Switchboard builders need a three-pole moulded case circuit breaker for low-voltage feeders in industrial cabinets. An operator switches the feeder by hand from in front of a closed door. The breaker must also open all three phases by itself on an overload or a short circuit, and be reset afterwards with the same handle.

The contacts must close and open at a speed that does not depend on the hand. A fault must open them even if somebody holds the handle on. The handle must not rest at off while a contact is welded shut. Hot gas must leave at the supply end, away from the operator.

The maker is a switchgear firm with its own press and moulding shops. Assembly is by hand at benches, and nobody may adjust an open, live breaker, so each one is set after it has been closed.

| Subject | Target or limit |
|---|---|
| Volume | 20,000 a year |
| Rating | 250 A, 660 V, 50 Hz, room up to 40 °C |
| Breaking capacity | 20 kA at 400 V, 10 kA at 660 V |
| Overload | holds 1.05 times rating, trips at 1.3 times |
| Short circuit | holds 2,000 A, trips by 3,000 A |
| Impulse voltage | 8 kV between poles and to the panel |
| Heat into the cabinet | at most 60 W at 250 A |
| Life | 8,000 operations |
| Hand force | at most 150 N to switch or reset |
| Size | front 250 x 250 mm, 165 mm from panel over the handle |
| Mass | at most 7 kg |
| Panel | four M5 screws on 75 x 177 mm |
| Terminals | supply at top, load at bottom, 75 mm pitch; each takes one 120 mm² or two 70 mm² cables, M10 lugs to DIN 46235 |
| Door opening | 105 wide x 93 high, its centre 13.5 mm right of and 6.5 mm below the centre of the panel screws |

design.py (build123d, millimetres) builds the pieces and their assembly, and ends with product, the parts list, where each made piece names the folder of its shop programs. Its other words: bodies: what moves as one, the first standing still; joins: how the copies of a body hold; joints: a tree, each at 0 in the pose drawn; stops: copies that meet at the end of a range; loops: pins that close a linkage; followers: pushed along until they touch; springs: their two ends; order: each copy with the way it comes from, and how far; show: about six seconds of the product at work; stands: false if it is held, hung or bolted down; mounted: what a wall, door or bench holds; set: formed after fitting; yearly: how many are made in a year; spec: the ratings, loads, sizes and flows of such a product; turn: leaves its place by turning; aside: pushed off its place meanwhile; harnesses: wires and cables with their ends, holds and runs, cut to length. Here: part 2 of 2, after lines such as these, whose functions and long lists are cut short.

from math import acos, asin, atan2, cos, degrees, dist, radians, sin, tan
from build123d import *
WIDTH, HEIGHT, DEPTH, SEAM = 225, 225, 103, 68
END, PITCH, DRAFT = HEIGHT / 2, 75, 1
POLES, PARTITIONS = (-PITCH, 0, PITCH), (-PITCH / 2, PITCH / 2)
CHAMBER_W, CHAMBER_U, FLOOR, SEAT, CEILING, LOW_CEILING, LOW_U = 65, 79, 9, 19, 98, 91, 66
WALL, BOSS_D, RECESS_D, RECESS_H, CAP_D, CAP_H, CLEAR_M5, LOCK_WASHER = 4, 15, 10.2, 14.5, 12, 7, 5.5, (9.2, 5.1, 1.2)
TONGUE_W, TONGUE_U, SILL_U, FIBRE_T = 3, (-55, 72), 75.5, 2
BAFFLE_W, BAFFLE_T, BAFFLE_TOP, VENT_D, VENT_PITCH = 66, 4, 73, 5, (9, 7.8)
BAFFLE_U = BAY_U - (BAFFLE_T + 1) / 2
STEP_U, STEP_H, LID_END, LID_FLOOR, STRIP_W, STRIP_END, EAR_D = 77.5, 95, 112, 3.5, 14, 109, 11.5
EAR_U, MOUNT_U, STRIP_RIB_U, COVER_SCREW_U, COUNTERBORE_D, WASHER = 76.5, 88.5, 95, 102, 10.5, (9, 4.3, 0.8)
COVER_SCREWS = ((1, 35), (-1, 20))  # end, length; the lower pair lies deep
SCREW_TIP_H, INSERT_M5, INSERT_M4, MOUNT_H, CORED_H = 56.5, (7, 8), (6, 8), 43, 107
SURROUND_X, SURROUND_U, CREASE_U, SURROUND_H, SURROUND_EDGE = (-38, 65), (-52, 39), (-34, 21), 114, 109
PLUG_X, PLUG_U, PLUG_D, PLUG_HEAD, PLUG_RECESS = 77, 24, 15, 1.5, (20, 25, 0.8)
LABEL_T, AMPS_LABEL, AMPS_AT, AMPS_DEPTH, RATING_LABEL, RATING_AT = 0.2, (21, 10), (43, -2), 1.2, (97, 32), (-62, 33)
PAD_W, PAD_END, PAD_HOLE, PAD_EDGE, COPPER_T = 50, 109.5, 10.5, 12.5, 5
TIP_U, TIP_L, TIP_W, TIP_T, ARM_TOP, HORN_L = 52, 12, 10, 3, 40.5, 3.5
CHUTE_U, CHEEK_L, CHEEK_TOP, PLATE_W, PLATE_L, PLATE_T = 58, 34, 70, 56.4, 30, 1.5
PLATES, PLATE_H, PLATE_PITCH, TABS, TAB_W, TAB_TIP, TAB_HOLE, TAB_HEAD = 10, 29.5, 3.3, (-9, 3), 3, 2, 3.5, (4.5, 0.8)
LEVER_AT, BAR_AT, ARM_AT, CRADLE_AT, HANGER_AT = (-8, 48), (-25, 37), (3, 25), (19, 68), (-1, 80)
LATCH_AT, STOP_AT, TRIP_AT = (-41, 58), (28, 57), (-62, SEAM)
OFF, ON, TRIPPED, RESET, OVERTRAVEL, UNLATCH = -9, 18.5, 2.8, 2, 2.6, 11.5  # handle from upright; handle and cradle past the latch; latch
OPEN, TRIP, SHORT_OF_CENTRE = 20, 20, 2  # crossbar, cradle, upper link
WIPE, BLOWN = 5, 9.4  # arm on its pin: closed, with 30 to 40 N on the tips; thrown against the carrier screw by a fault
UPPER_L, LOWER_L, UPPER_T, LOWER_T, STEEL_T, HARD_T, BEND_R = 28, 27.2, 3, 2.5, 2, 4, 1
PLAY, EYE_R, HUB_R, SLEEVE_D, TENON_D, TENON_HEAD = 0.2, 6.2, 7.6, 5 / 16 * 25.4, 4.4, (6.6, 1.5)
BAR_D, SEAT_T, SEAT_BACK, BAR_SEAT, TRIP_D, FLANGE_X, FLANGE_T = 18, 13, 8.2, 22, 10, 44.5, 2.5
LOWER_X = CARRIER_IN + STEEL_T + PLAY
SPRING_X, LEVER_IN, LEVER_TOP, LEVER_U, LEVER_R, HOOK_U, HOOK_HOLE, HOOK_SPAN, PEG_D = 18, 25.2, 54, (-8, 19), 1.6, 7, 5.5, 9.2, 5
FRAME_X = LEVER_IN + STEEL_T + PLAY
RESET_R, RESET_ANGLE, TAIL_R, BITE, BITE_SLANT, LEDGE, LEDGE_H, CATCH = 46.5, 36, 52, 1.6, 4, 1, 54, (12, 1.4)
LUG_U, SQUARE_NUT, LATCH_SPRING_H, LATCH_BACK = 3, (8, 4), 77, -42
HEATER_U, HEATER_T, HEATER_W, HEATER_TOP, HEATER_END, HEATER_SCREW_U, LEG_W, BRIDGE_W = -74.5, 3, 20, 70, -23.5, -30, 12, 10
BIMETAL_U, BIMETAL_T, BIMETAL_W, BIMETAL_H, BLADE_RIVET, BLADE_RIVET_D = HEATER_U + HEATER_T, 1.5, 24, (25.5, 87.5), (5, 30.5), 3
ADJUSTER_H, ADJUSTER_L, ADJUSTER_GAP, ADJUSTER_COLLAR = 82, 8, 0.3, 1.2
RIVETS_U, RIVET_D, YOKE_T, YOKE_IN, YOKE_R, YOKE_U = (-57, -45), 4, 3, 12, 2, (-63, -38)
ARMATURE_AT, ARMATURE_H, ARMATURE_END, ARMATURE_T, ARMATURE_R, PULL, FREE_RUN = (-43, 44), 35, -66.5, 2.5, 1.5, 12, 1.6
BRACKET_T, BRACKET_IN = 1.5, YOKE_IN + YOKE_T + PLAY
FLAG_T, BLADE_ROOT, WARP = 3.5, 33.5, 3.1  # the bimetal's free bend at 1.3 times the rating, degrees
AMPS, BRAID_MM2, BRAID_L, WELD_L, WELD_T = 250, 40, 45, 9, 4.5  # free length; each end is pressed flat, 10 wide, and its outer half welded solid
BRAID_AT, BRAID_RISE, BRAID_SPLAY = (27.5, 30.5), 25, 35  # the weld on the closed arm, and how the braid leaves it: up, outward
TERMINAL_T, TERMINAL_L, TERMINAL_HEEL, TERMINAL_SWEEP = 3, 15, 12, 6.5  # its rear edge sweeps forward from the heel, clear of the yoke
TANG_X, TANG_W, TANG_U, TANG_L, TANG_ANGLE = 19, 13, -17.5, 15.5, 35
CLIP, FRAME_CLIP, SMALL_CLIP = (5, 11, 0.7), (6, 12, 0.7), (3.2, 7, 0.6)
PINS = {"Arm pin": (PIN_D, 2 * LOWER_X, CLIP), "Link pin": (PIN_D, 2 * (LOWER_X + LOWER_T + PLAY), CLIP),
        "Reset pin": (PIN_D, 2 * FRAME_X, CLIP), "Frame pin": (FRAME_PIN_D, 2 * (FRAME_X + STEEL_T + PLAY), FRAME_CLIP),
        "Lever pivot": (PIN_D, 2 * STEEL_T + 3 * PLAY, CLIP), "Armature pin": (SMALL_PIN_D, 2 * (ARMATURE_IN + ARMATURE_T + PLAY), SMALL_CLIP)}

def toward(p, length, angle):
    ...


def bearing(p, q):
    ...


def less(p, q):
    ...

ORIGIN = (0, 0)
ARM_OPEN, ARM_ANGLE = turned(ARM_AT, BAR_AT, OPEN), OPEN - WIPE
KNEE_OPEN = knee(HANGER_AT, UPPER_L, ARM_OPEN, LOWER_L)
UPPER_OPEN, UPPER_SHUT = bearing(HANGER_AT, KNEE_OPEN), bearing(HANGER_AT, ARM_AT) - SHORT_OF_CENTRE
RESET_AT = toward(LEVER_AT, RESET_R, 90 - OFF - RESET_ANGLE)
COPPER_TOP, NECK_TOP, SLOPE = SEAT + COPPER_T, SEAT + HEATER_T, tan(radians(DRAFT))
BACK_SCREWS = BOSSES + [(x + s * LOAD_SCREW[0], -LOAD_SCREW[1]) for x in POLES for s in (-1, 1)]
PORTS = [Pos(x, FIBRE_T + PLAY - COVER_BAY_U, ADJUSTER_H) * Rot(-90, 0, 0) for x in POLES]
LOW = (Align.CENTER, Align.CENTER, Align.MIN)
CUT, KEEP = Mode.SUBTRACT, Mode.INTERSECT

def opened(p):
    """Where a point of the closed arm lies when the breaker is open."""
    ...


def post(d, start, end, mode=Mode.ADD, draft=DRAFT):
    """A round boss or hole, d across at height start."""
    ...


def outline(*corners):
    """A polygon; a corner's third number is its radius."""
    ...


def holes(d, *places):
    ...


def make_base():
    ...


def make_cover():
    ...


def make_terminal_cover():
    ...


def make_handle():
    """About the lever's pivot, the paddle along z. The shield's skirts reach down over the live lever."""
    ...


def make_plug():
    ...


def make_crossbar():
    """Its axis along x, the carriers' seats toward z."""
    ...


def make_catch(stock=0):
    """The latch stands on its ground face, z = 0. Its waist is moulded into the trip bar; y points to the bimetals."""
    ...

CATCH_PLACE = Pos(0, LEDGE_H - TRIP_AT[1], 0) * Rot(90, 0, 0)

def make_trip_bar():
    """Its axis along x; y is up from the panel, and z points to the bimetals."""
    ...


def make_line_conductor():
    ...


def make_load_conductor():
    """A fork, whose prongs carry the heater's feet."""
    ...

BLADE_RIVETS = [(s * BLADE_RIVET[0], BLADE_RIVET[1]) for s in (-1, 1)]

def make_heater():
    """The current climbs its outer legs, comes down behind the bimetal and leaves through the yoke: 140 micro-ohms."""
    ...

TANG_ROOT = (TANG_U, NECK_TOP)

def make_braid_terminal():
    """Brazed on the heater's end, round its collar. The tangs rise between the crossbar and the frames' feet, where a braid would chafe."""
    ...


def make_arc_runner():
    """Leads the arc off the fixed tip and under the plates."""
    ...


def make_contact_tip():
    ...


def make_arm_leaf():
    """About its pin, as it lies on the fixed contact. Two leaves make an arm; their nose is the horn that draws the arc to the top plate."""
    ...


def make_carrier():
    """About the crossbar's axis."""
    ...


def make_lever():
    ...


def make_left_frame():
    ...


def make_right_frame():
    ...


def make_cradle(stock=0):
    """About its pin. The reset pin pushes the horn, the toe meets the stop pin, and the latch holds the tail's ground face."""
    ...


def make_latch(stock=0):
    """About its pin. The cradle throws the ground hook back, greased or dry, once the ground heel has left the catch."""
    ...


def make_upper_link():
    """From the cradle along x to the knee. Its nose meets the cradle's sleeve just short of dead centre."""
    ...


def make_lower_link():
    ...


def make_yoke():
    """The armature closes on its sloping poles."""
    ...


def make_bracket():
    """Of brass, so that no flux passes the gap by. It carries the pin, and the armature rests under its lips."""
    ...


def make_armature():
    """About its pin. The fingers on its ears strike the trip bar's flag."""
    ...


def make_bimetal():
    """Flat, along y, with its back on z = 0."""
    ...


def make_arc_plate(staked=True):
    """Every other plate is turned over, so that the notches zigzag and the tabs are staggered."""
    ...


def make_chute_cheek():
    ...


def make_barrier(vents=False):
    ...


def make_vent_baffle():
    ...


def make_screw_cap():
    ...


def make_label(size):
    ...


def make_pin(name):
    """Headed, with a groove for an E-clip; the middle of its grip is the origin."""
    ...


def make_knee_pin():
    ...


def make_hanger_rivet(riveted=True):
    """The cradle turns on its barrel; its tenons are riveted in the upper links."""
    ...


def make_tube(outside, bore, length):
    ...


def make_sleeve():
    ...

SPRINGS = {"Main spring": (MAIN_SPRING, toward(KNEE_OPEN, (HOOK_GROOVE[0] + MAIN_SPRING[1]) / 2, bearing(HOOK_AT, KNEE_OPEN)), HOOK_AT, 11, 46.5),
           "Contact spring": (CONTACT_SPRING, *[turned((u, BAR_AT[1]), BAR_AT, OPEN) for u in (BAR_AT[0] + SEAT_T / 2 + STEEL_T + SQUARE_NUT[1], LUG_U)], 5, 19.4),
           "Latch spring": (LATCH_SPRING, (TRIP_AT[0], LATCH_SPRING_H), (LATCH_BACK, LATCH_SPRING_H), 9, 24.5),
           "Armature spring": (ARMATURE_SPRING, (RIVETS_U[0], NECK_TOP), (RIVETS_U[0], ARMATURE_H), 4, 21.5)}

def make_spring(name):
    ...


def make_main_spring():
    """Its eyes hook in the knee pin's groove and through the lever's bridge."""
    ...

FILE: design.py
def make_screw(d, length, head, high, slot=0):
    with BuildPart() as screw:
        Cylinder(head / 2, high, align=LOW)
        fillet(screw.edges().sort_by(Axis.Z)[-1], 0.6 if slot else high / 2)
        post(d, 0, -length, draft=0)
        if slot:
            with Locations((0, 0, high)):
                Box(head, slot, high, rotation=(0, 0, 50), mode=CUT)
    return screw.part


def make_set_screw():
    with BuildPart() as screw:
        post(3, 0, -ADJUSTER_L, draft=0)
    return screw.part


def make_nut(d, sides, flats, high):
    with BuildPart() as nut:
        with BuildSketch():
            RegularPolygon(flats / 2, sides, major_radius=False, rotation=180 / sides)
            holes(d, ORIGIN)
        extrude(amount=high)
    return nut.part


RIVETS = {"Rivet": (RIVET_D, HEATER_T + YOKE_T + BRACKET_T, 7, 2.4), "Blade rivet": (BLADE_RIVET_D, HEATER_T + BIMETAL_T, 5.2, 1.8)}  # shank, grip, head


def make_rivet(d, grip, head, high):
    with BuildPart() as rivet:
        with BuildSketch(Plane.XZ):
            outline((0, high), (head / 2, high, high - 0.1), (head / 2, 0), (d / 2, 0), (d / 2, -grip), (head / 2, -grip), (head / 2, -grip - high, high - 0.1), (0, -grip - high))
        revolve(axis=Axis.Z)
    return rivet.part


def make_clip(neck, outside, t):
    with BuildPart() as clip:
        with BuildSketch():
            Circle(outside / 2)
            holes(neck, ORIGIN)
            Rectangle(outside, 0.8 * neck, align=(Align.MIN, Align.CENTER), mode=CUT)
        extrude(amount=t)
    return clip.part


UPRIGHT = Pos(0, DEPTH, END) * Rot(90, 0, 0)


def lay(x, u, h, rx=0, ry=0, rz=0):
    return UPRIGHT * Pos(x, u, h) * Rot(rx, ry, rz)


def on_pin(x, centre, angle=0):
    """Places a piece whose z runs across the poles."""
    return lay(x, *centre) * Plane.YZ.location * Rot(0, 0, angle)


def spring_at(x, name):
    _, start, end, *_ = SPRINGS[name]
    return lay(x, *start, bearing(start, end) - 90) * Rot(0, 0, 90)


def xyz(x, p):
    return [x, DEPTH - p[1], END + p[0]]


# Where pins sit: piece, x, centre, turned end for end
PIN_PLACES = [("Arm pin", -PITCH, ARM_OPEN, 180), ("Arm pin", PITCH, ARM_OPEN, 0), ("Link pin", 0, ARM_OPEN, 0),
              ("Reset pin", 0, RESET_AT, 0), *[("Frame pin", 0, p, 0) for p in (CRADLE_AT, LATCH_AT, STOP_AT)],
              ("Lever pivot", -(FRAME_X - PLAY / 2), LEVER_AT, 180), ("Lever pivot", FRAME_X - PLAY / 2, LEVER_AT, 0)]

if __name__ == "__main__":
    def pins(name):
        pin = make_pin(name)
        return [on_pin(x, p) * Rot(flip, 0, 0) * pin for n, x, p, flip in PIN_PLACES if n == name]

    def copies(piece, places):
        return [place * piece for place in places]

    def clips(size):
        return copies(make_clip(*size), [on_pin(x, p) * Rot(flip, 0, 0) * Pos(0, 0, PINS[n][1] / 2) for n, x, p, flip in PIN_PLACES if PINS[n][2] == size])

    tip, lock = make_contact_tip(), make_tube(*LOCK_WASHER)
    wall_x = WIDTH / 2 - (SEAM - RATING_AT[1]) * SLOPE
    assembly = Compound(children=[
        lay(0, 0, 0) * make_base(),  # Base-1
        lay(0, 0, 0) * make_cover(),  # Cover-1
        *copies(make_terminal_cover(), [lay(0, 0, STEP_H, rz=a) for a in (0, 180)]),  # Terminal cover
        lay(0, *LEVER_AT, -OFF) * make_handle(),  # Handle-1
        *copies(make_plug(), [lay(s * PLUG_X, PLUG_U, DEPTH - PLUG_RECESS[2] - PLUG_HEAD) for s in (-1, 1)]),  # Plug
        lay(*AMPS_AT, SURROUND_H - AMPS_DEPTH) * make_label(AMPS_LABEL),  # Current label-1
        lay(wall_x, *RATING_AT, ry=90 + DRAFT, rz=90) * make_label(RATING_LABEL),  # Rating label-1
        *copies(make_line_conductor(), [lay(x, 0, SEAT) for x in POLES]),  # Line conductor
        *copies(make_load_conductor(), [lay(x, 0, SEAT, rz=180) for x in POLES]),  # Load conductor
        *copies(make_heater(), [lay(x, 0, 0) for x in POLES]),  # Heater
        *copies(make_braid_terminal(), [lay(x, 0, 0) for x in POLES]),  # Braid terminal
        *copies(make_arc_runner(), [lay(x, TIP_U + TIP_L / 2 + PLAY, COPPER_TOP) for x in POLES]),  # Arc runner
        *copies(tip, [lay(x, TIP_U, COPPER_TOP) for x in POLES]),  # Fixed tip
        *copies(tip, [lay(x, *ARM_OPEN, ARM_ANGLE) * Pos(0, *less((TIP_U, COPPER_TOP + TIP_T), ARM_AT)) for x in POLES]),  # Moving tip
        *copies(make_arm_leaf(), [on_pin(x - dx, ARM_OPEN, ARM_ANGLE) for x in POLES for dx in (COPPER_T, 0)]),  # Arm leaf
        lay(0, *BAR_AT, OPEN - 90) * make_crossbar(),  # Crossbar-1
        *copies(make_carrier(), [on_pin(x, BAR_AT, OPEN) for x in POLES]),  # Carrier
        *copies(make_screw(5, 35, 9.5, 3.7), [lay(x, *BAR_AT, OPEN + 90) * Pos(0, 0, SEAT_BACK + LOCK_WASHER[2]) for x in POLES]),  # Carrier screw
        *copies(lock, [lay(x, *BAR_AT, OPEN + 90) * Pos(0, 0, SEAT_BACK) for x in POLES]),  # Lock washer
        *copies(make_nut(5, 4, *SQUARE_NUT), [lay(x, *BAR_AT, OPEN - 90) * Pos(0, 0, SEAT_T / 2 + STEEL_T) for x in POLES]),  # Carrier nut
        *copies(make_spring("Contact spring"), [spring_at(x, "Contact spring") for x in POLES]),  # Contact spring
        on_pin(0, ORIGIN) * make_left_frame(),  # Left frame-1
        on_pin(0, ORIGIN) * make_right_frame(),  # Right frame-1
        on_pin(0, LEVER_AT, -OFF) * make_lever(),  # Lever-1
        on_pin(0, CRADLE_AT) * make_cradle(),  # Cradle-1
        on_pin(0, LATCH_AT) * make_latch(),  # Latch-1
        *copies(make_upper_link(), [on_pin(s * (LOWER_X - PLAY - UPPER_T / 2), HANGER_AT, UPPER_OPEN) for s in (-1, 1)]),  # Upper link
        *copies(make_lower_link(), [on_pin(s * (LOWER_X + LOWER_T / 2), KNEE_OPEN, bearing(KNEE_OPEN, ARM_OPEN)) for s in (-1, 1)]),  # Lower link
        on_pin(0, HANGER_AT) * make_hanger_rivet(),  # Hanger rivet-1
        *copies(make_sleeve(), [on_pin(x, p) for p in (CRADLE_AT, LATCH_AT) for x in (PLAY / 2 - FRAME_X, (HARD_T + PLAY) / 2)]),  # Sleeve
        on_pin(0, KNEE_OPEN) * make_knee_pin(),  # Knee pin-1
        *pins("Arm pin"),  # Arm pin
        *pins("Link pin"),  # Link pin
        *pins("Reset pin"),  # Reset pin
        *pins("Frame pin"),  # Frame pin
        *pins("Lever pivot"),  # Lever pivot
        *clips(FRAME_CLIP),  # Frame clip
        *clips(CLIP),  # Clip
        *copies(make_clip(*CLIP), [on_pin(0, KNEE_OPEN) * Rot(flip, 0, 0) * Pos(0, 0, PINS["Link pin"][1] / 2) for flip in (180, 0)]),  # Clip
        *copies(make_main_spring(), [spring_at(s * SPRING_X, "Main spring") for s in (-1, 1)]),  # Main spring
        lay(0, *TRIP_AT, 90) * make_trip_bar(),  # Trip bar-1
        lay(0, *TRIP_AT, 90) * CATCH_PLACE * make_catch(),  # Catch-1
        spring_at(0, "Latch spring") * make_spring("Latch spring"),  # Latch spring-1
        *copies(make_yoke(), [on_pin(x, ARMATURE_AT) for x in POLES]),  # Yoke
        *copies(make_bracket(), [on_pin(x, ARMATURE_AT) for x in POLES]),  # Bracket
        *copies(make_armature(), [on_pin(x, ARMATURE_AT) for x in POLES]),  # Armature
        *copies(make_pin("Armature pin"), [on_pin(x, ARMATURE_AT) for x in POLES]),  # Armature pin
        *copies(make_clip(*SMALL_CLIP), [on_pin(x + PINS["Armature pin"][1] / 2, ARMATURE_AT) for x in POLES]),  # Small clip
        *copies(make_spring("Armature spring"), [spring_at(x, "Armature spring") for x in POLES]),  # Armature spring
        *copies(make_bimetal(), [lay(x, BIMETAL_U, 0, 90, 180) for x in POLES]),  # Bimetal
        *copies(make_rivet(*RIVETS["Rivet"]), [lay(x, u, NECK_TOP) for x in POLES for u in RIVETS_U]),  # Rivet
        *copies(make_rivet(*RIVETS["Blade rivet"]), [lay(x + dx, HEATER_U, h, 90) for x in POLES for dx, h in BLADE_RIVETS]),  # Blade rivet
        *copies(make_set_screw(), [lay(x, TRIP_AT[0] - FLAG_T - ADJUSTER_GAP - ADJUSTER_L, ADJUSTER_H, 90) for x in POLES]),  # Calibration screw
        *copies(make_nut(3, 6, 5.5, 1.5), [lay(x, BIMETAL_U, ADJUSTER_H, 90) for x in POLES]),  # Lock nut
        *copies(make_arc_plate(), [lay(x, CHUTE_U, PLATE_H + k * PLATE_PITCH, ry=180 * k) for x in POLES for k in range(PLATES)]),  # Arc plate
        *copies(make_chute_cheek(), [lay(x, CHUTE_U, SEAT, rz=a) * Pos(PLATE_W / 2, 0, 0) * Plane.YZ.location for x in POLES for a in (180, 0)]),  # Chute cheek
        *copies(make_vent_baffle(), [lay(x, BAFFLE_U, (BAFFLE_TOP + COPPER_TOP) / 2, 90) for x in POLES]),  # Vent baffle
        *copies(make_barrier(), [lay(x, -BAFFLE_U, (BAFFLE_TOP + COPPER_TOP) / 2, 90) for x in POLES]),  # Barrier
        *copies(make_screw(5, 10, 9.5, 3.7), [lay(*p, RECESS_H - LOCK_WASHER[2], 180) for p in BACK_SCREWS]),  # Back screw
        *copies(lock, [lay(*p, RECESS_H, 180) for p in BACK_SCREWS]),  # Lock washer
        *copies(make_screw_cap(), [lay(*p, CAP_H, 180) for p in BACK_SCREWS] + [UPRIGHT * p * Pos(0, 0, -FIBRE_T) for p in PORTS]),  # Screw cap
        *copies(make_tube(INSERT_M5[0], 5, INSERT_M5[1]), [lay(x, e * COVER_SCREW_U, SEAM, 180) for e in (1, -1) for x in PARTITIONS]),  # Base insert
        *copies(make_tube(INSERT_M4[0], 4, INSERT_M4[1]), [lay(x, e * EAR_U, STEP_H, 180) for e in (1, -1) for x in PARTITIONS]),  # Cover insert
        *copies(lock, [lay(x, e * COVER_SCREW_U, SCREW_TIP_H + length, 180) for e, length in COVER_SCREWS for x in PARTITIONS]),  # Lock washer
        *copies(make_screw(5, 35, 8.5, 3.3, 1.2), [lay(x, COVER_SCREW_U, SCREW_TIP_H + 35) for x in PARTITIONS]),  # Long cover screw
        *copies(make_screw(5, 20, 8.5, 3.3, 1.2), [lay(x, -COVER_SCREW_U, SCREW_TIP_H + 20) for x in PARTITIONS]),  # Short cover screw
        *copies(make_tube(*WASHER), [lay(x, e * EAR_U, STEP_H + LID_FLOOR) for e in (1, -1) for x in PARTITIONS]),  # Washer
        *copies(make_screw(4, 10, 7, 2.6, 1.2), [lay(x, e * EAR_U, STEP_H + LID_FLOOR + WASHER[2]) for e in (1, -1) for x in PARTITIONS]),  # Terminal cover screw
    ])

FRONT, BACK, UP, DOWN, LEFT, RIGHT = (0, -1, 0), (0, 1, 0), (0, 0, 1), (0, 0, -1), (-1, 0, 0), (1, 0, 0)
THREE, TOGGLE, SWING, BACKS = (1, 2, 3), UPPER_SHUT - UPPER_OPEN, ON - OFF, len(BACK_SCREWS)
TAN, COPPER, BRASS, STEEL, STRONG, HARD = "#b07f48 plastic", "copper ETP", "brass C260", "steel DC01", "structural steel S355", "case-hardening steel 16MnCr5"


def named(piece, *numbers):
    return [f"{piece}-{n}" for n in numbers]


def made(material, finish, *names):
    return {n: {"folder": n.lower().replace(" ", "_"), "material": material, "finish": finish} for n in names}


def threaded(name, finish, material, male, d, pitch, length):
    return {"bought": name, "finish": finish, "material": material,
            "threads": [{"male": male, "d": d, "pitch": pitch, "from": [0, 0, 0], "to": [0, 0, -length if male else length]}]}


def hinge(name, on, moves, centre, axis, x=0, **more):
    return {"name": name, "type": "hinge", "on": on, "moves": moves, "at": xyz(x, centre), "axis": axis, **more}


def spring(piece, n, x, start, end):
    return {"copy": f"{piece}-{n}", "from": [start, xyz(x, SPRINGS[piece][1])], "to": [end, xyz(x, SPRINGS[piece][2])]}


def put(copies, way, travel=40):
    return {"put": [copies] if isinstance(copies, str) else copies, "from": way, "travel": travel}


def along(angle, length=1):
    return [0, -length * sin(radians(angle)), length * cos(radians(angle))]


def clipped(pin, clip, way, travel=70):
    return [put(pin, way, travel), put(clip, BACK, 12)]


def pole(n):
    return [put(f"Carrier-{n}", along(OPEN)), put(f"Carrier nut-{n}", along(OPEN)), put(f"Lock washer-{n}", along(OPEN, -1)),
            put(f"Carrier screw-{n}", along(OPEN, -1)), put(f"Contact spring-{n}", along(OPEN))]


def trip_unit(n):
    return {"group": f"release {n}", "steps": [
        {"put": [f"Load conductor-{n}"]}, put(f"Heater-{n}", FRONT), put(f"Braid terminal-{n}", FRONT),
        put(f"Bimetal-{n}", UP), put(named("Blade rivet", 2 * n - 1, 2 * n), DOWN),
        put(f"Yoke-{n}", BACK), put(f"Bracket-{n}", BACK),
        put(named("Rivet", 2 * n - 1, 2 * n), FRONT), put(f"Armature spring-{n}", FRONT),
        {"put": [f"Armature-{n}"], "path": [[0, 0, -2.3], [0, -16, 0], [0, 0, 10], [0, -60, 0]]}, *clipped(f"Armature pin-{n}", f"Small clip-{n}", LEFT)]}


def chute(n):
    first = (n - 1) * PLATES + 1
    return {"group": f"chute {n}", "steps": [{"put": [f"Chute cheek-{2 * n - 1}"]}, put(named("Arc plate", *range(first, first + PLATES)), RIGHT), put(f"Chute cheek-{2 * n}", RIGHT)]}


def braids(n, x):
    """Bare and copper-brown, of 0.1 mm strands, each for half the pole's current. The pressed ends are resistance welded on the silvered copper."""
    land = toward(toward(TANG_ROOT, TANG_L - WELD_L / 2, TANG_ANGLE), TERMINAL_T + WELD_T / 2, TANG_ANGLE + 90)
    _, *back = along(180 + ARM_ANGLE - BRAID_RISE, cos(radians(BRAID_SPLAY)))
    ends, runs, wires = {}, [], []
    for side, s, leaf in (("left", -1, 2 * n - 1), ("right", 1, 2 * n)):
        tang, arm = f"{side} tang", f"{side} leaf"
        ends[tang] = {"on": f"Braid terminal-{n}", "by": "weld", "at": xyz(x + s * TANG_X, land), "out": along(TANG_ANGLE)}
        ends[arm] = {"on": f"Arm leaf-{leaf}", "by": "weld", "at": xyz(x + s * (COPPER_T + WELD_T / 2), opened(BRAID_AT)), "out": [s * sin(radians(BRAID_SPLAY)), *back]}
        runs.append([tang, BRAID_L, arm])
        wires.append([f"L{n}", f"{tang}.1", f"{arm}.1", f"{BRAID_MM2} mm2 flex bare copper braid, brown", AMPS / 2])
    return {"name": f"Braids L{n}", "after": f"@arm {n}", "ends": ends, "runs": runs, "wires": wires}


product = {
    "name": "Three-pole moulded case circuit breaker, 250 A, 660 V", "yearly": 20000, "stands": False, "mounted": ["Base-1"],
    "pieces": {
        **made("BMC", TAN, "Base", "Cover", "Handle", "Crossbar", "Trip bar"), **made("BMC", "#ece8c0 plastic", "Terminal cover"),
        **made("rubber EPDM", "#4b4a38 plastic", "Plug"), **made("polyester film", "white plastic", "Current label", "Rating label"),
        **made(COPPER, "silver", "Line conductor", "Load conductor", "Arm leaf", "Braid terminal"), **made(BRASS, "silver", "Heater"), **made(BRASS, "brass", "Bracket"),
        **made("silver contact AgSnO2", "silver", "Fixed tip"), **made("silver contact AgNi", "silver", "Moving tip"), **made(STEEL, "silver", "Arc runner"),
        **made(STEEL, "zinc steel", "Carrier", "Left frame", "Right frame", "Upper link", "Lower link", "Yoke", "Armature"), **made(STRONG, "zinc steel", "Lever"),
        **made(HARD, "blackened steel", "Cradle", "Latch"), **made("steel C45", "blackened steel", "Sleeve", "Catch"),
        **made("bolt steel 23MnB4", "zinc steel", "Knee pin", *PINS), **made("spring steel", "blackened steel", *SPRINGS),
        "Arc plate": {"folder": "arc_plate", "material": STEEL, "finish": "zinc steel", "set": True},
        "Hanger rivet": {"folder": "hanger_rivet", "material": "cold-heading steel C10C", "finish": "zinc steel", "set": True},
        **made("bimetal strip steel", "steel", "Bimetal"),
        **made("vulcanised fibre", "#8a3b2a plastic", "Chute cheek", "Vent baffle", "Barrier", "Screw cap"),
        "Carrier screw": {"bought": "ISO7045 M5x35"}, "Back screw": {"bought": "ISO7045 M5x10"},
        "Lock washer": {"bought": "spring lock washer DIN 127 M5", "finish": "zinc steel", "material": "spring steel"},
        "Frame clip": {"bought": f"DIN6799 {FRAME_CLIP[0]}"},
        "Clip": {"bought": f"DIN6799 {CLIP[0]}"}, "Small clip": {"bought": f"DIN6799 {SMALL_CLIP[0]}"},
        **{name: {"bought": f"RIVET {d}x{grip:g}", "material": "steel"} for name, (d, grip, *_) in RIVETS.items()},
        "Calibration screw": {"bought": "ISO4026 M3x8"}, "Lock nut": {"bought": "ISO4035 M3"}, "Washer": {"bought": "ISO7089 M4"},
        "Long cover screw": threaded("slotted cheese head screw ISO 1207 M5 x 35", "zinc steel", "steel", True, 5, 0.8, 35),
        "Short cover screw": threaded("slotted cheese head screw ISO 1207 M5 x 20", "zinc steel", "steel", True, 5, 0.8, 20),
        "Terminal cover screw": threaded("slotted cheese head screw ISO 1207 M4 x 10", "zinc steel", "steel", True, 4, 0.7, 10),
        "Carrier nut": threaded("square nut DIN 557 M5", "zinc steel", "steel", False, 5, 0.8, SQUARE_NUT[1]),
        "Base insert": threaded("knurled press-in bush for thermosets M5 x 8", "brass", "brass", False, 5, 0.8, INSERT_M5[1]),
        "Cover insert": threaded("knurled press-in bush for thermosets M4 x 8", "brass", "brass", False, 4, 0.7, INSERT_M4[1])},
    "bodies": {  # clipped pins and sleeves turn freely in all their eyes, and the handle only sits on the lever; each is listed with one body
        "case": ["Base-1"], "lever": ["Lever-1", "Handle-1", "Reset pin-1", "Clip-4"], "cradle": ["Cradle-1"],
        "upper links": [*named("Upper link", 1, 2), "Knee pin-1", "Hanger rivet-1", *named("Clip", 7, 8)], "lower links": named("Lower link", 1, 2),
        "crossbar": ["Crossbar-1", *named("Carrier", *THREE), *named("Carrier screw", *THREE), *named("Carrier nut", *THREE),
                     *named("Lock washer", *THREE), *named("Arm pin", 1, 2), "Link pin-1", *named("Clip", *THREE)],
        **{f"arm {n}": [*named("Arm leaf", 2 * n - 1, 2 * n), f"Moving tip-{n}"] for n in THREE},
        "latch": ["Latch-1"], "trip bar": ["Trip bar-1", "Catch-1"], **{f"armature {n}": [f"Armature-{n}"] for n in THREE},
        **{f"bimetal {n}": [f"Bimetal-{n}", f"Calibration screw-{n}", f"Lock nut-{n}"] for n in THREE}},
    "joins": [
        # Tips, runners, heaters and braid terminals are silver brazed by torch, with stop-off in the threads
        *[[f"Braid terminal-{n}", f"Heater-{n}", "solder"] for n in THREE],
        *[[f"{a}-{n}", f"{b} conductor-{n}", "solder"] for a, b in (("Fixed tip", "Line"), ("Arc runner", "Line"), ("Heater", "Load")) for n in THREE],
        *[[f"Moving tip-{(n + 1) // 2}", f"Arm leaf-{n}", "solder"] for n in range(1, 7)],
        *[[f"Arc plate-{k + 1}", f"Chute cheek-{2 * (k // PLATES) + n}", "stake"] for k in range(3 * PLATES) for n in (1, 2)],
        *[["Hanger rivet-1", c, "stake"] for c in named("Upper link", 1, 2)], ["Trip bar-1", "Catch-1", "overmould"],
        *[[c, "Base-1", "press"] for c in named("Base insert", 1, 2, 3, 4)],
        *[[c, "Base-1", "glue"] for c in ("Rating label-1", *named("Screw cap", *range(1, BACKS + 1)))],
        *[[c, "Cover-1", "press"] for c in (*named("Cover insert", 1, 2, 3, 4), *named("Plug", 1, 2))],
        *[[c, "Cover-1", "glue"] for c in ("Current label-1", *named("Screw cap", *range(BACKS + 1, BACKS + 4)))]],
    "joints": [
        # The cradle gives way only in the handle's last 2 degrees; the toggle snaps shut at 20 and open at 6
        hinge("handle", "case", "lever", LEVER_AT, LEFT, range=[-RESET, SWING], after={"cradle": -OVERTRAVEL, "toggle": 0}),
        # Any armature or bimetal frees the cradle, wherever the handle is held
        hinge("cradle", "case", "cradle", CRADLE_AT, LEFT, range=[-OVERTRAVEL, TRIP], after={"handle": SWING, "crossbar": 0, "armature 2": PULL, "latch": UNLATCH},
              holds_by=["Latch-1", "Cradle-1"]),
        # On resetting the toggle folds 3.2 degrees past 0, while the arms stay on their stops
        hinge("toggle", "cradle", "upper links", HANGER_AT, RIGHT, range=[0, TOGGLE], after={"handle": SWING, "cradle": 0}),
        hinge("knee", "upper links", "lower links", KNEE_OPEN, RIGHT),  # follows the toggle through 66 degrees
        hinge("crossbar", "case", "crossbar", BAR_AT, LEFT),  # follows the toggle through 20 degrees
        *[hinge(f"arm {n}", "crossbar", f"arm {n}", ARM_OPEN, RIGHT, x, range=[0, BLOWN]) for n, x in zip(THREE, POLES)],
        # The cradle throws the latch back, and its tail holds it there until it is reset; the latch then swings a little past 0
        hinge("latch", "case", "latch", LATCH_AT, RIGHT, range=[0, UNLATCH], after={"armature 2": PULL}),
        hinge("trip bar", "case", "trip bar", TRIP_AT, LEFT, range=[0, 11]),
        *[hinge(f"armature {n}", "case", f"armature {n}", ARMATURE_AT, RIGHT, x, range=[0, PULL]) for n, x in zip(THREE, POLES)],
        *[hinge(f"bimetal {n}", "case", f"bimetal {n}", (BIMETAL_U, BLADE_ROOT), LEFT, x, range=[0, WARP], flexes=f"Bimetal-{n}", holds_by="load")
          for n, x in zip(THREE, POLES)]],
    "loops": [{"between": ["lower links", "crossbar"], "at": xyz(0, ARM_OPEN), "axis": RIGHT}],
    "followers": [{"joint": f"arm {n}", "between": [f"Moving tip-{n}", f"Fixed tip-{n}"], "toward": -1} for n in THREE]
    + [{"joint": "trip bar", "between": ["Trip bar-1", "Latch-1", *named("Armature", *THREE), *named("Calibration screw", *THREE)], "toward": -1}],
    "stops": [{"joint": "handle", "at": SWING, "between": ["Lever-1", "Sleeve-1"]}, {"joint": "toggle", "at": TOGGLE, "between": ["Upper link-1", "Sleeve-1"]},
              {"joint": "toggle", "at": 0, "between": ["Arm leaf-3", "Frame pin-3"]}, {"joint": "cradle", "at": TRIP, "between": ["Cradle-1", "Frame pin-3"]},
              *[{"joint": f"arm {n}", "at": BLOWN, "between": [f"Arm leaf-{2 * n}", f"Carrier screw-{n}"]} for n in THREE],
              {"joint": "handle", "at": -RESET, "between": ["Lever-1", "Left frame-1"]},
              *[{"joint": f"armature {n}", "at": a, "between": [f"Armature-{n}", f"{stop}-{n}"]} for n in THREE for a, stop in ((0, "Bracket"), (PULL, "Yoke"))]],
    "springs": [*[spring("Main spring", n, x, "upper links", "lever") for n, x in ((1, -SPRING_X), (2, SPRING_X))], spring("Latch spring", 1, 0, "trip bar", "latch"),
                *[spring("Contact spring", n, x, "crossbar", f"arm {n}") for n, x in zip(THREE, POLES)],
                *[spring("Armature spring", n, x, "case", f"armature {n}") for n, x in zip(THREE, POLES)]],
    "harnesses": [braids(n, x) for n, x in zip(THREE, POLES)],
    # It breaks 20 kA at 400 V and 10 kA at 660 V. Each pole loses 16 W, 10 of them in its heater, which reaches 115 C as it trips in a room at 40
    "spec": {"volts": 660, "amps": AMPS, "hz": 50, "ka": 20, "bil_kv": 8, "watts_lost": 48, "size": [WIDTH, 145, HEIGHT], "grams": 5750,
             "mates": [[f"{side} conductor-{n}", "lug M10", xyz(x - PAD_EDGE, (end * (PAD_END - PAD_EDGE), COPPER_TOP)), FRONT]
                       for side, end in (("Line", 1), ("Load", -1)) for n, x in zip(THREE, POLES)],
             "hot": dict.fromkeys(named("Heater", *THREE), 115), "loads": [{"joint": "handle", "newtons": 250}]},
    "order": [
        *[{"group": f"line {n}", "steps": [{"put": [f"Line conductor-{n}"]}, put(f"Fixed tip-{n}", FRONT), put(f"Arc runner-{n}", FRONT)]} for n in THREE],
        *[{"group": f"arm {n}", "steps": [{"put": [f"Arm leaf-{2 * n - 1}"]}, put(f"Arm leaf-{2 * n}", RIGHT), put(f"Moving tip-{n}", BACK)]} for n in THREE],
        *map(trip_unit, THREE), *map(chute, THREE),
        {"group": "crossbar", "steps": [{"put": ["Crossbar-1"]}, *pole(1), *pole(2), *pole(3)]},
        {"group": "cradle", "steps": [{"put": ["Cradle-1"]}, put("Hanger rivet-1", LEFT), put("Upper link-1", LEFT), put("Upper link-2", RIGHT)]},
        {"group": "mechanism", "steps": [
            # Releases and arms lie in a nest, where the braids are welded before any plastic is near; it carries them on to the base
            *[put(f"@{unit} {n}", FRONT, 70) for n in (2, 1, 3) for unit in ("release", "arm")],
            {"put": ["@crossbar"], "path": [along(90 + OPEN, 7), along(90, 3), along(100, 70)]},
            # A braid is eased up 2 mm wherever the head of an arm's pin passes under it
            put(named("Lower link", 1, 2), FRONT), *clipped("Link pin-1", "Clip-3", LEFT, 25),
            put("@cradle", FRONT), put("Knee pin-1", LEFT, 50), put(named("Clip", 7, 8), DOWN, 12),
            # The springs are hooked in the lever first, then stretched over the knee pin in a fixture
            put(named("Main spring", 1, 2), FRONT, 60), put("Lever-1", FRONT, 70), *clipped("Reset pin-1", "Clip-4", LEFT),
            *[{"put": [f"Lever pivot-{n}"], "path": [[-8 * s, 0, 0], along(TANG_ANGLE, 60)]} for n, s in ((1, -1), (2, 1))],
            *[{"put": [f"{side} frame-1"], "path": [[5 * s, 0, 0], [0, 0, 120]]} for side, s in (("Left", -1), ("Right", 1))], put(named("Clip", 5, 6), BACK, 12),
            {"put": ["Latch-1"], "path": [along(180 - BITE_SLANT, 5), [0, -60, 0]]},
            {"put": named("Sleeve", 1, 2), "path": [along(20, 16), [0, -40, 0]]}, put(named("Sleeve", 3, 4), FRONT),
            *[step for n in (1, 2) for step in clipped(f"Frame pin-{n}", f"Frame clip-{n}", LEFT)],
            # The left arm, not yet pinned, gives way on its braids for the stop pin's head to pass
            {**put("Frame pin-3", LEFT, 70), "aside": dict.fromkeys([*named("Arm leaf", 1, 2), "Moving tip-1"], along(OPEN - 90, 2))}, put("Frame clip-3", BACK, 12),
            *clipped("Arm pin-1", "Clip-1", RIGHT, 20), *clipped("Arm pin-2", "Clip-2", LEFT, 20)]},
        {"group": "cover", "steps": [{"put": ["Cover-1"]}, put([*named("Cover insert", 1, 2, 3, 4), *named("Plug", 1, 2), "Current label-1"], FRONT)]},
        {"group": "trip bar", "steps": [{"put": ["Catch-1"]}, put("Trip bar-1", DOWN)]},
        {"put": ["Base-1"]}, put(named("Base insert", 1, 2, 3, 4), FRONT),
        *[put(f"@line {n}", FRONT, 70) for n in THREE], put("@mechanism", FRONT, 90),
        put(named("Lock washer", *range(4, BACKS + 4)), BACK), *[put(named(piece, *range(1, BACKS + 1)), BACK) for piece in ("Back screw", "Screw cap")],
        {**put("@trip bar", FRONT), "turn": {"at": xyz(0, TRIP_AT), "axis": LEFT, "angle": 6}}, put("Latch spring-1", FRONT),
        put(named("Calibration screw", *THREE), DOWN), put(named("Lock nut", *THREE), DOWN),
        *[put(f"@chute {n}", FRONT, 70) for n in THREE], put([*named("Vent baffle", *THREE), *named("Barrier", *THREE)], FRONT, 70),
        put("Handle-1", along(90 - OFF)), put("@cover", FRONT, 90), put(named("Lock washer", *range(BACKS + 4, BACKS + 8)), FRONT),
        put([*named("Long cover screw", 1, 2), *named("Short cover screw", 1, 2)], FRONT, 50), put(named("Screw cap", *range(BACKS + 1, BACKS + 4)), DOWN),
        put(named("Terminal cover", 1, 2), FRONT), put(named("Washer", 1, 2, 3, 4), FRONT), put(named("Terminal cover screw", 1, 2, 3, 4), FRONT), put("Rating label-1", RIGHT)],
    "show": [
        {"move": {"handle": 20, "cradle": 0, "toggle": 0}, "seconds": 1}, {"move": {"handle": SWING, "cradle": 0, "toggle": TOGGLE}, "seconds": 0.4},
        {"move": {"bimetal 2": WARP}, "seconds": 1.4}, {"move": {"latch": UNLATCH}, "seconds": 0.2},
        {"move": {"cradle": TRIP, "toggle": TOGGLE}, "seconds": 0.4}, {"move": {"handle": TRIPPED - OFF, "toggle": 25.1}, "seconds": 0.3},
        {"move": {"bimetal 2": 2}, "seconds": 0.8}, {"move": {"handle": 6, "cradle": 8.7, "toggle": 10.9}, "seconds": 0.5},
        {"move": {"handle": -RESET, "cradle": -OVERTRAVEL, "toggle": 0}, "seconds": 0.6}, {"move": {"latch": 0}, "seconds": 0.2},
        {"move": {"bimetal 2": 0}, "seconds": 0.4}, {"move": {"handle": 0, "cradle": 0, "toggle": 0}, "seconds": 0.3}],
}
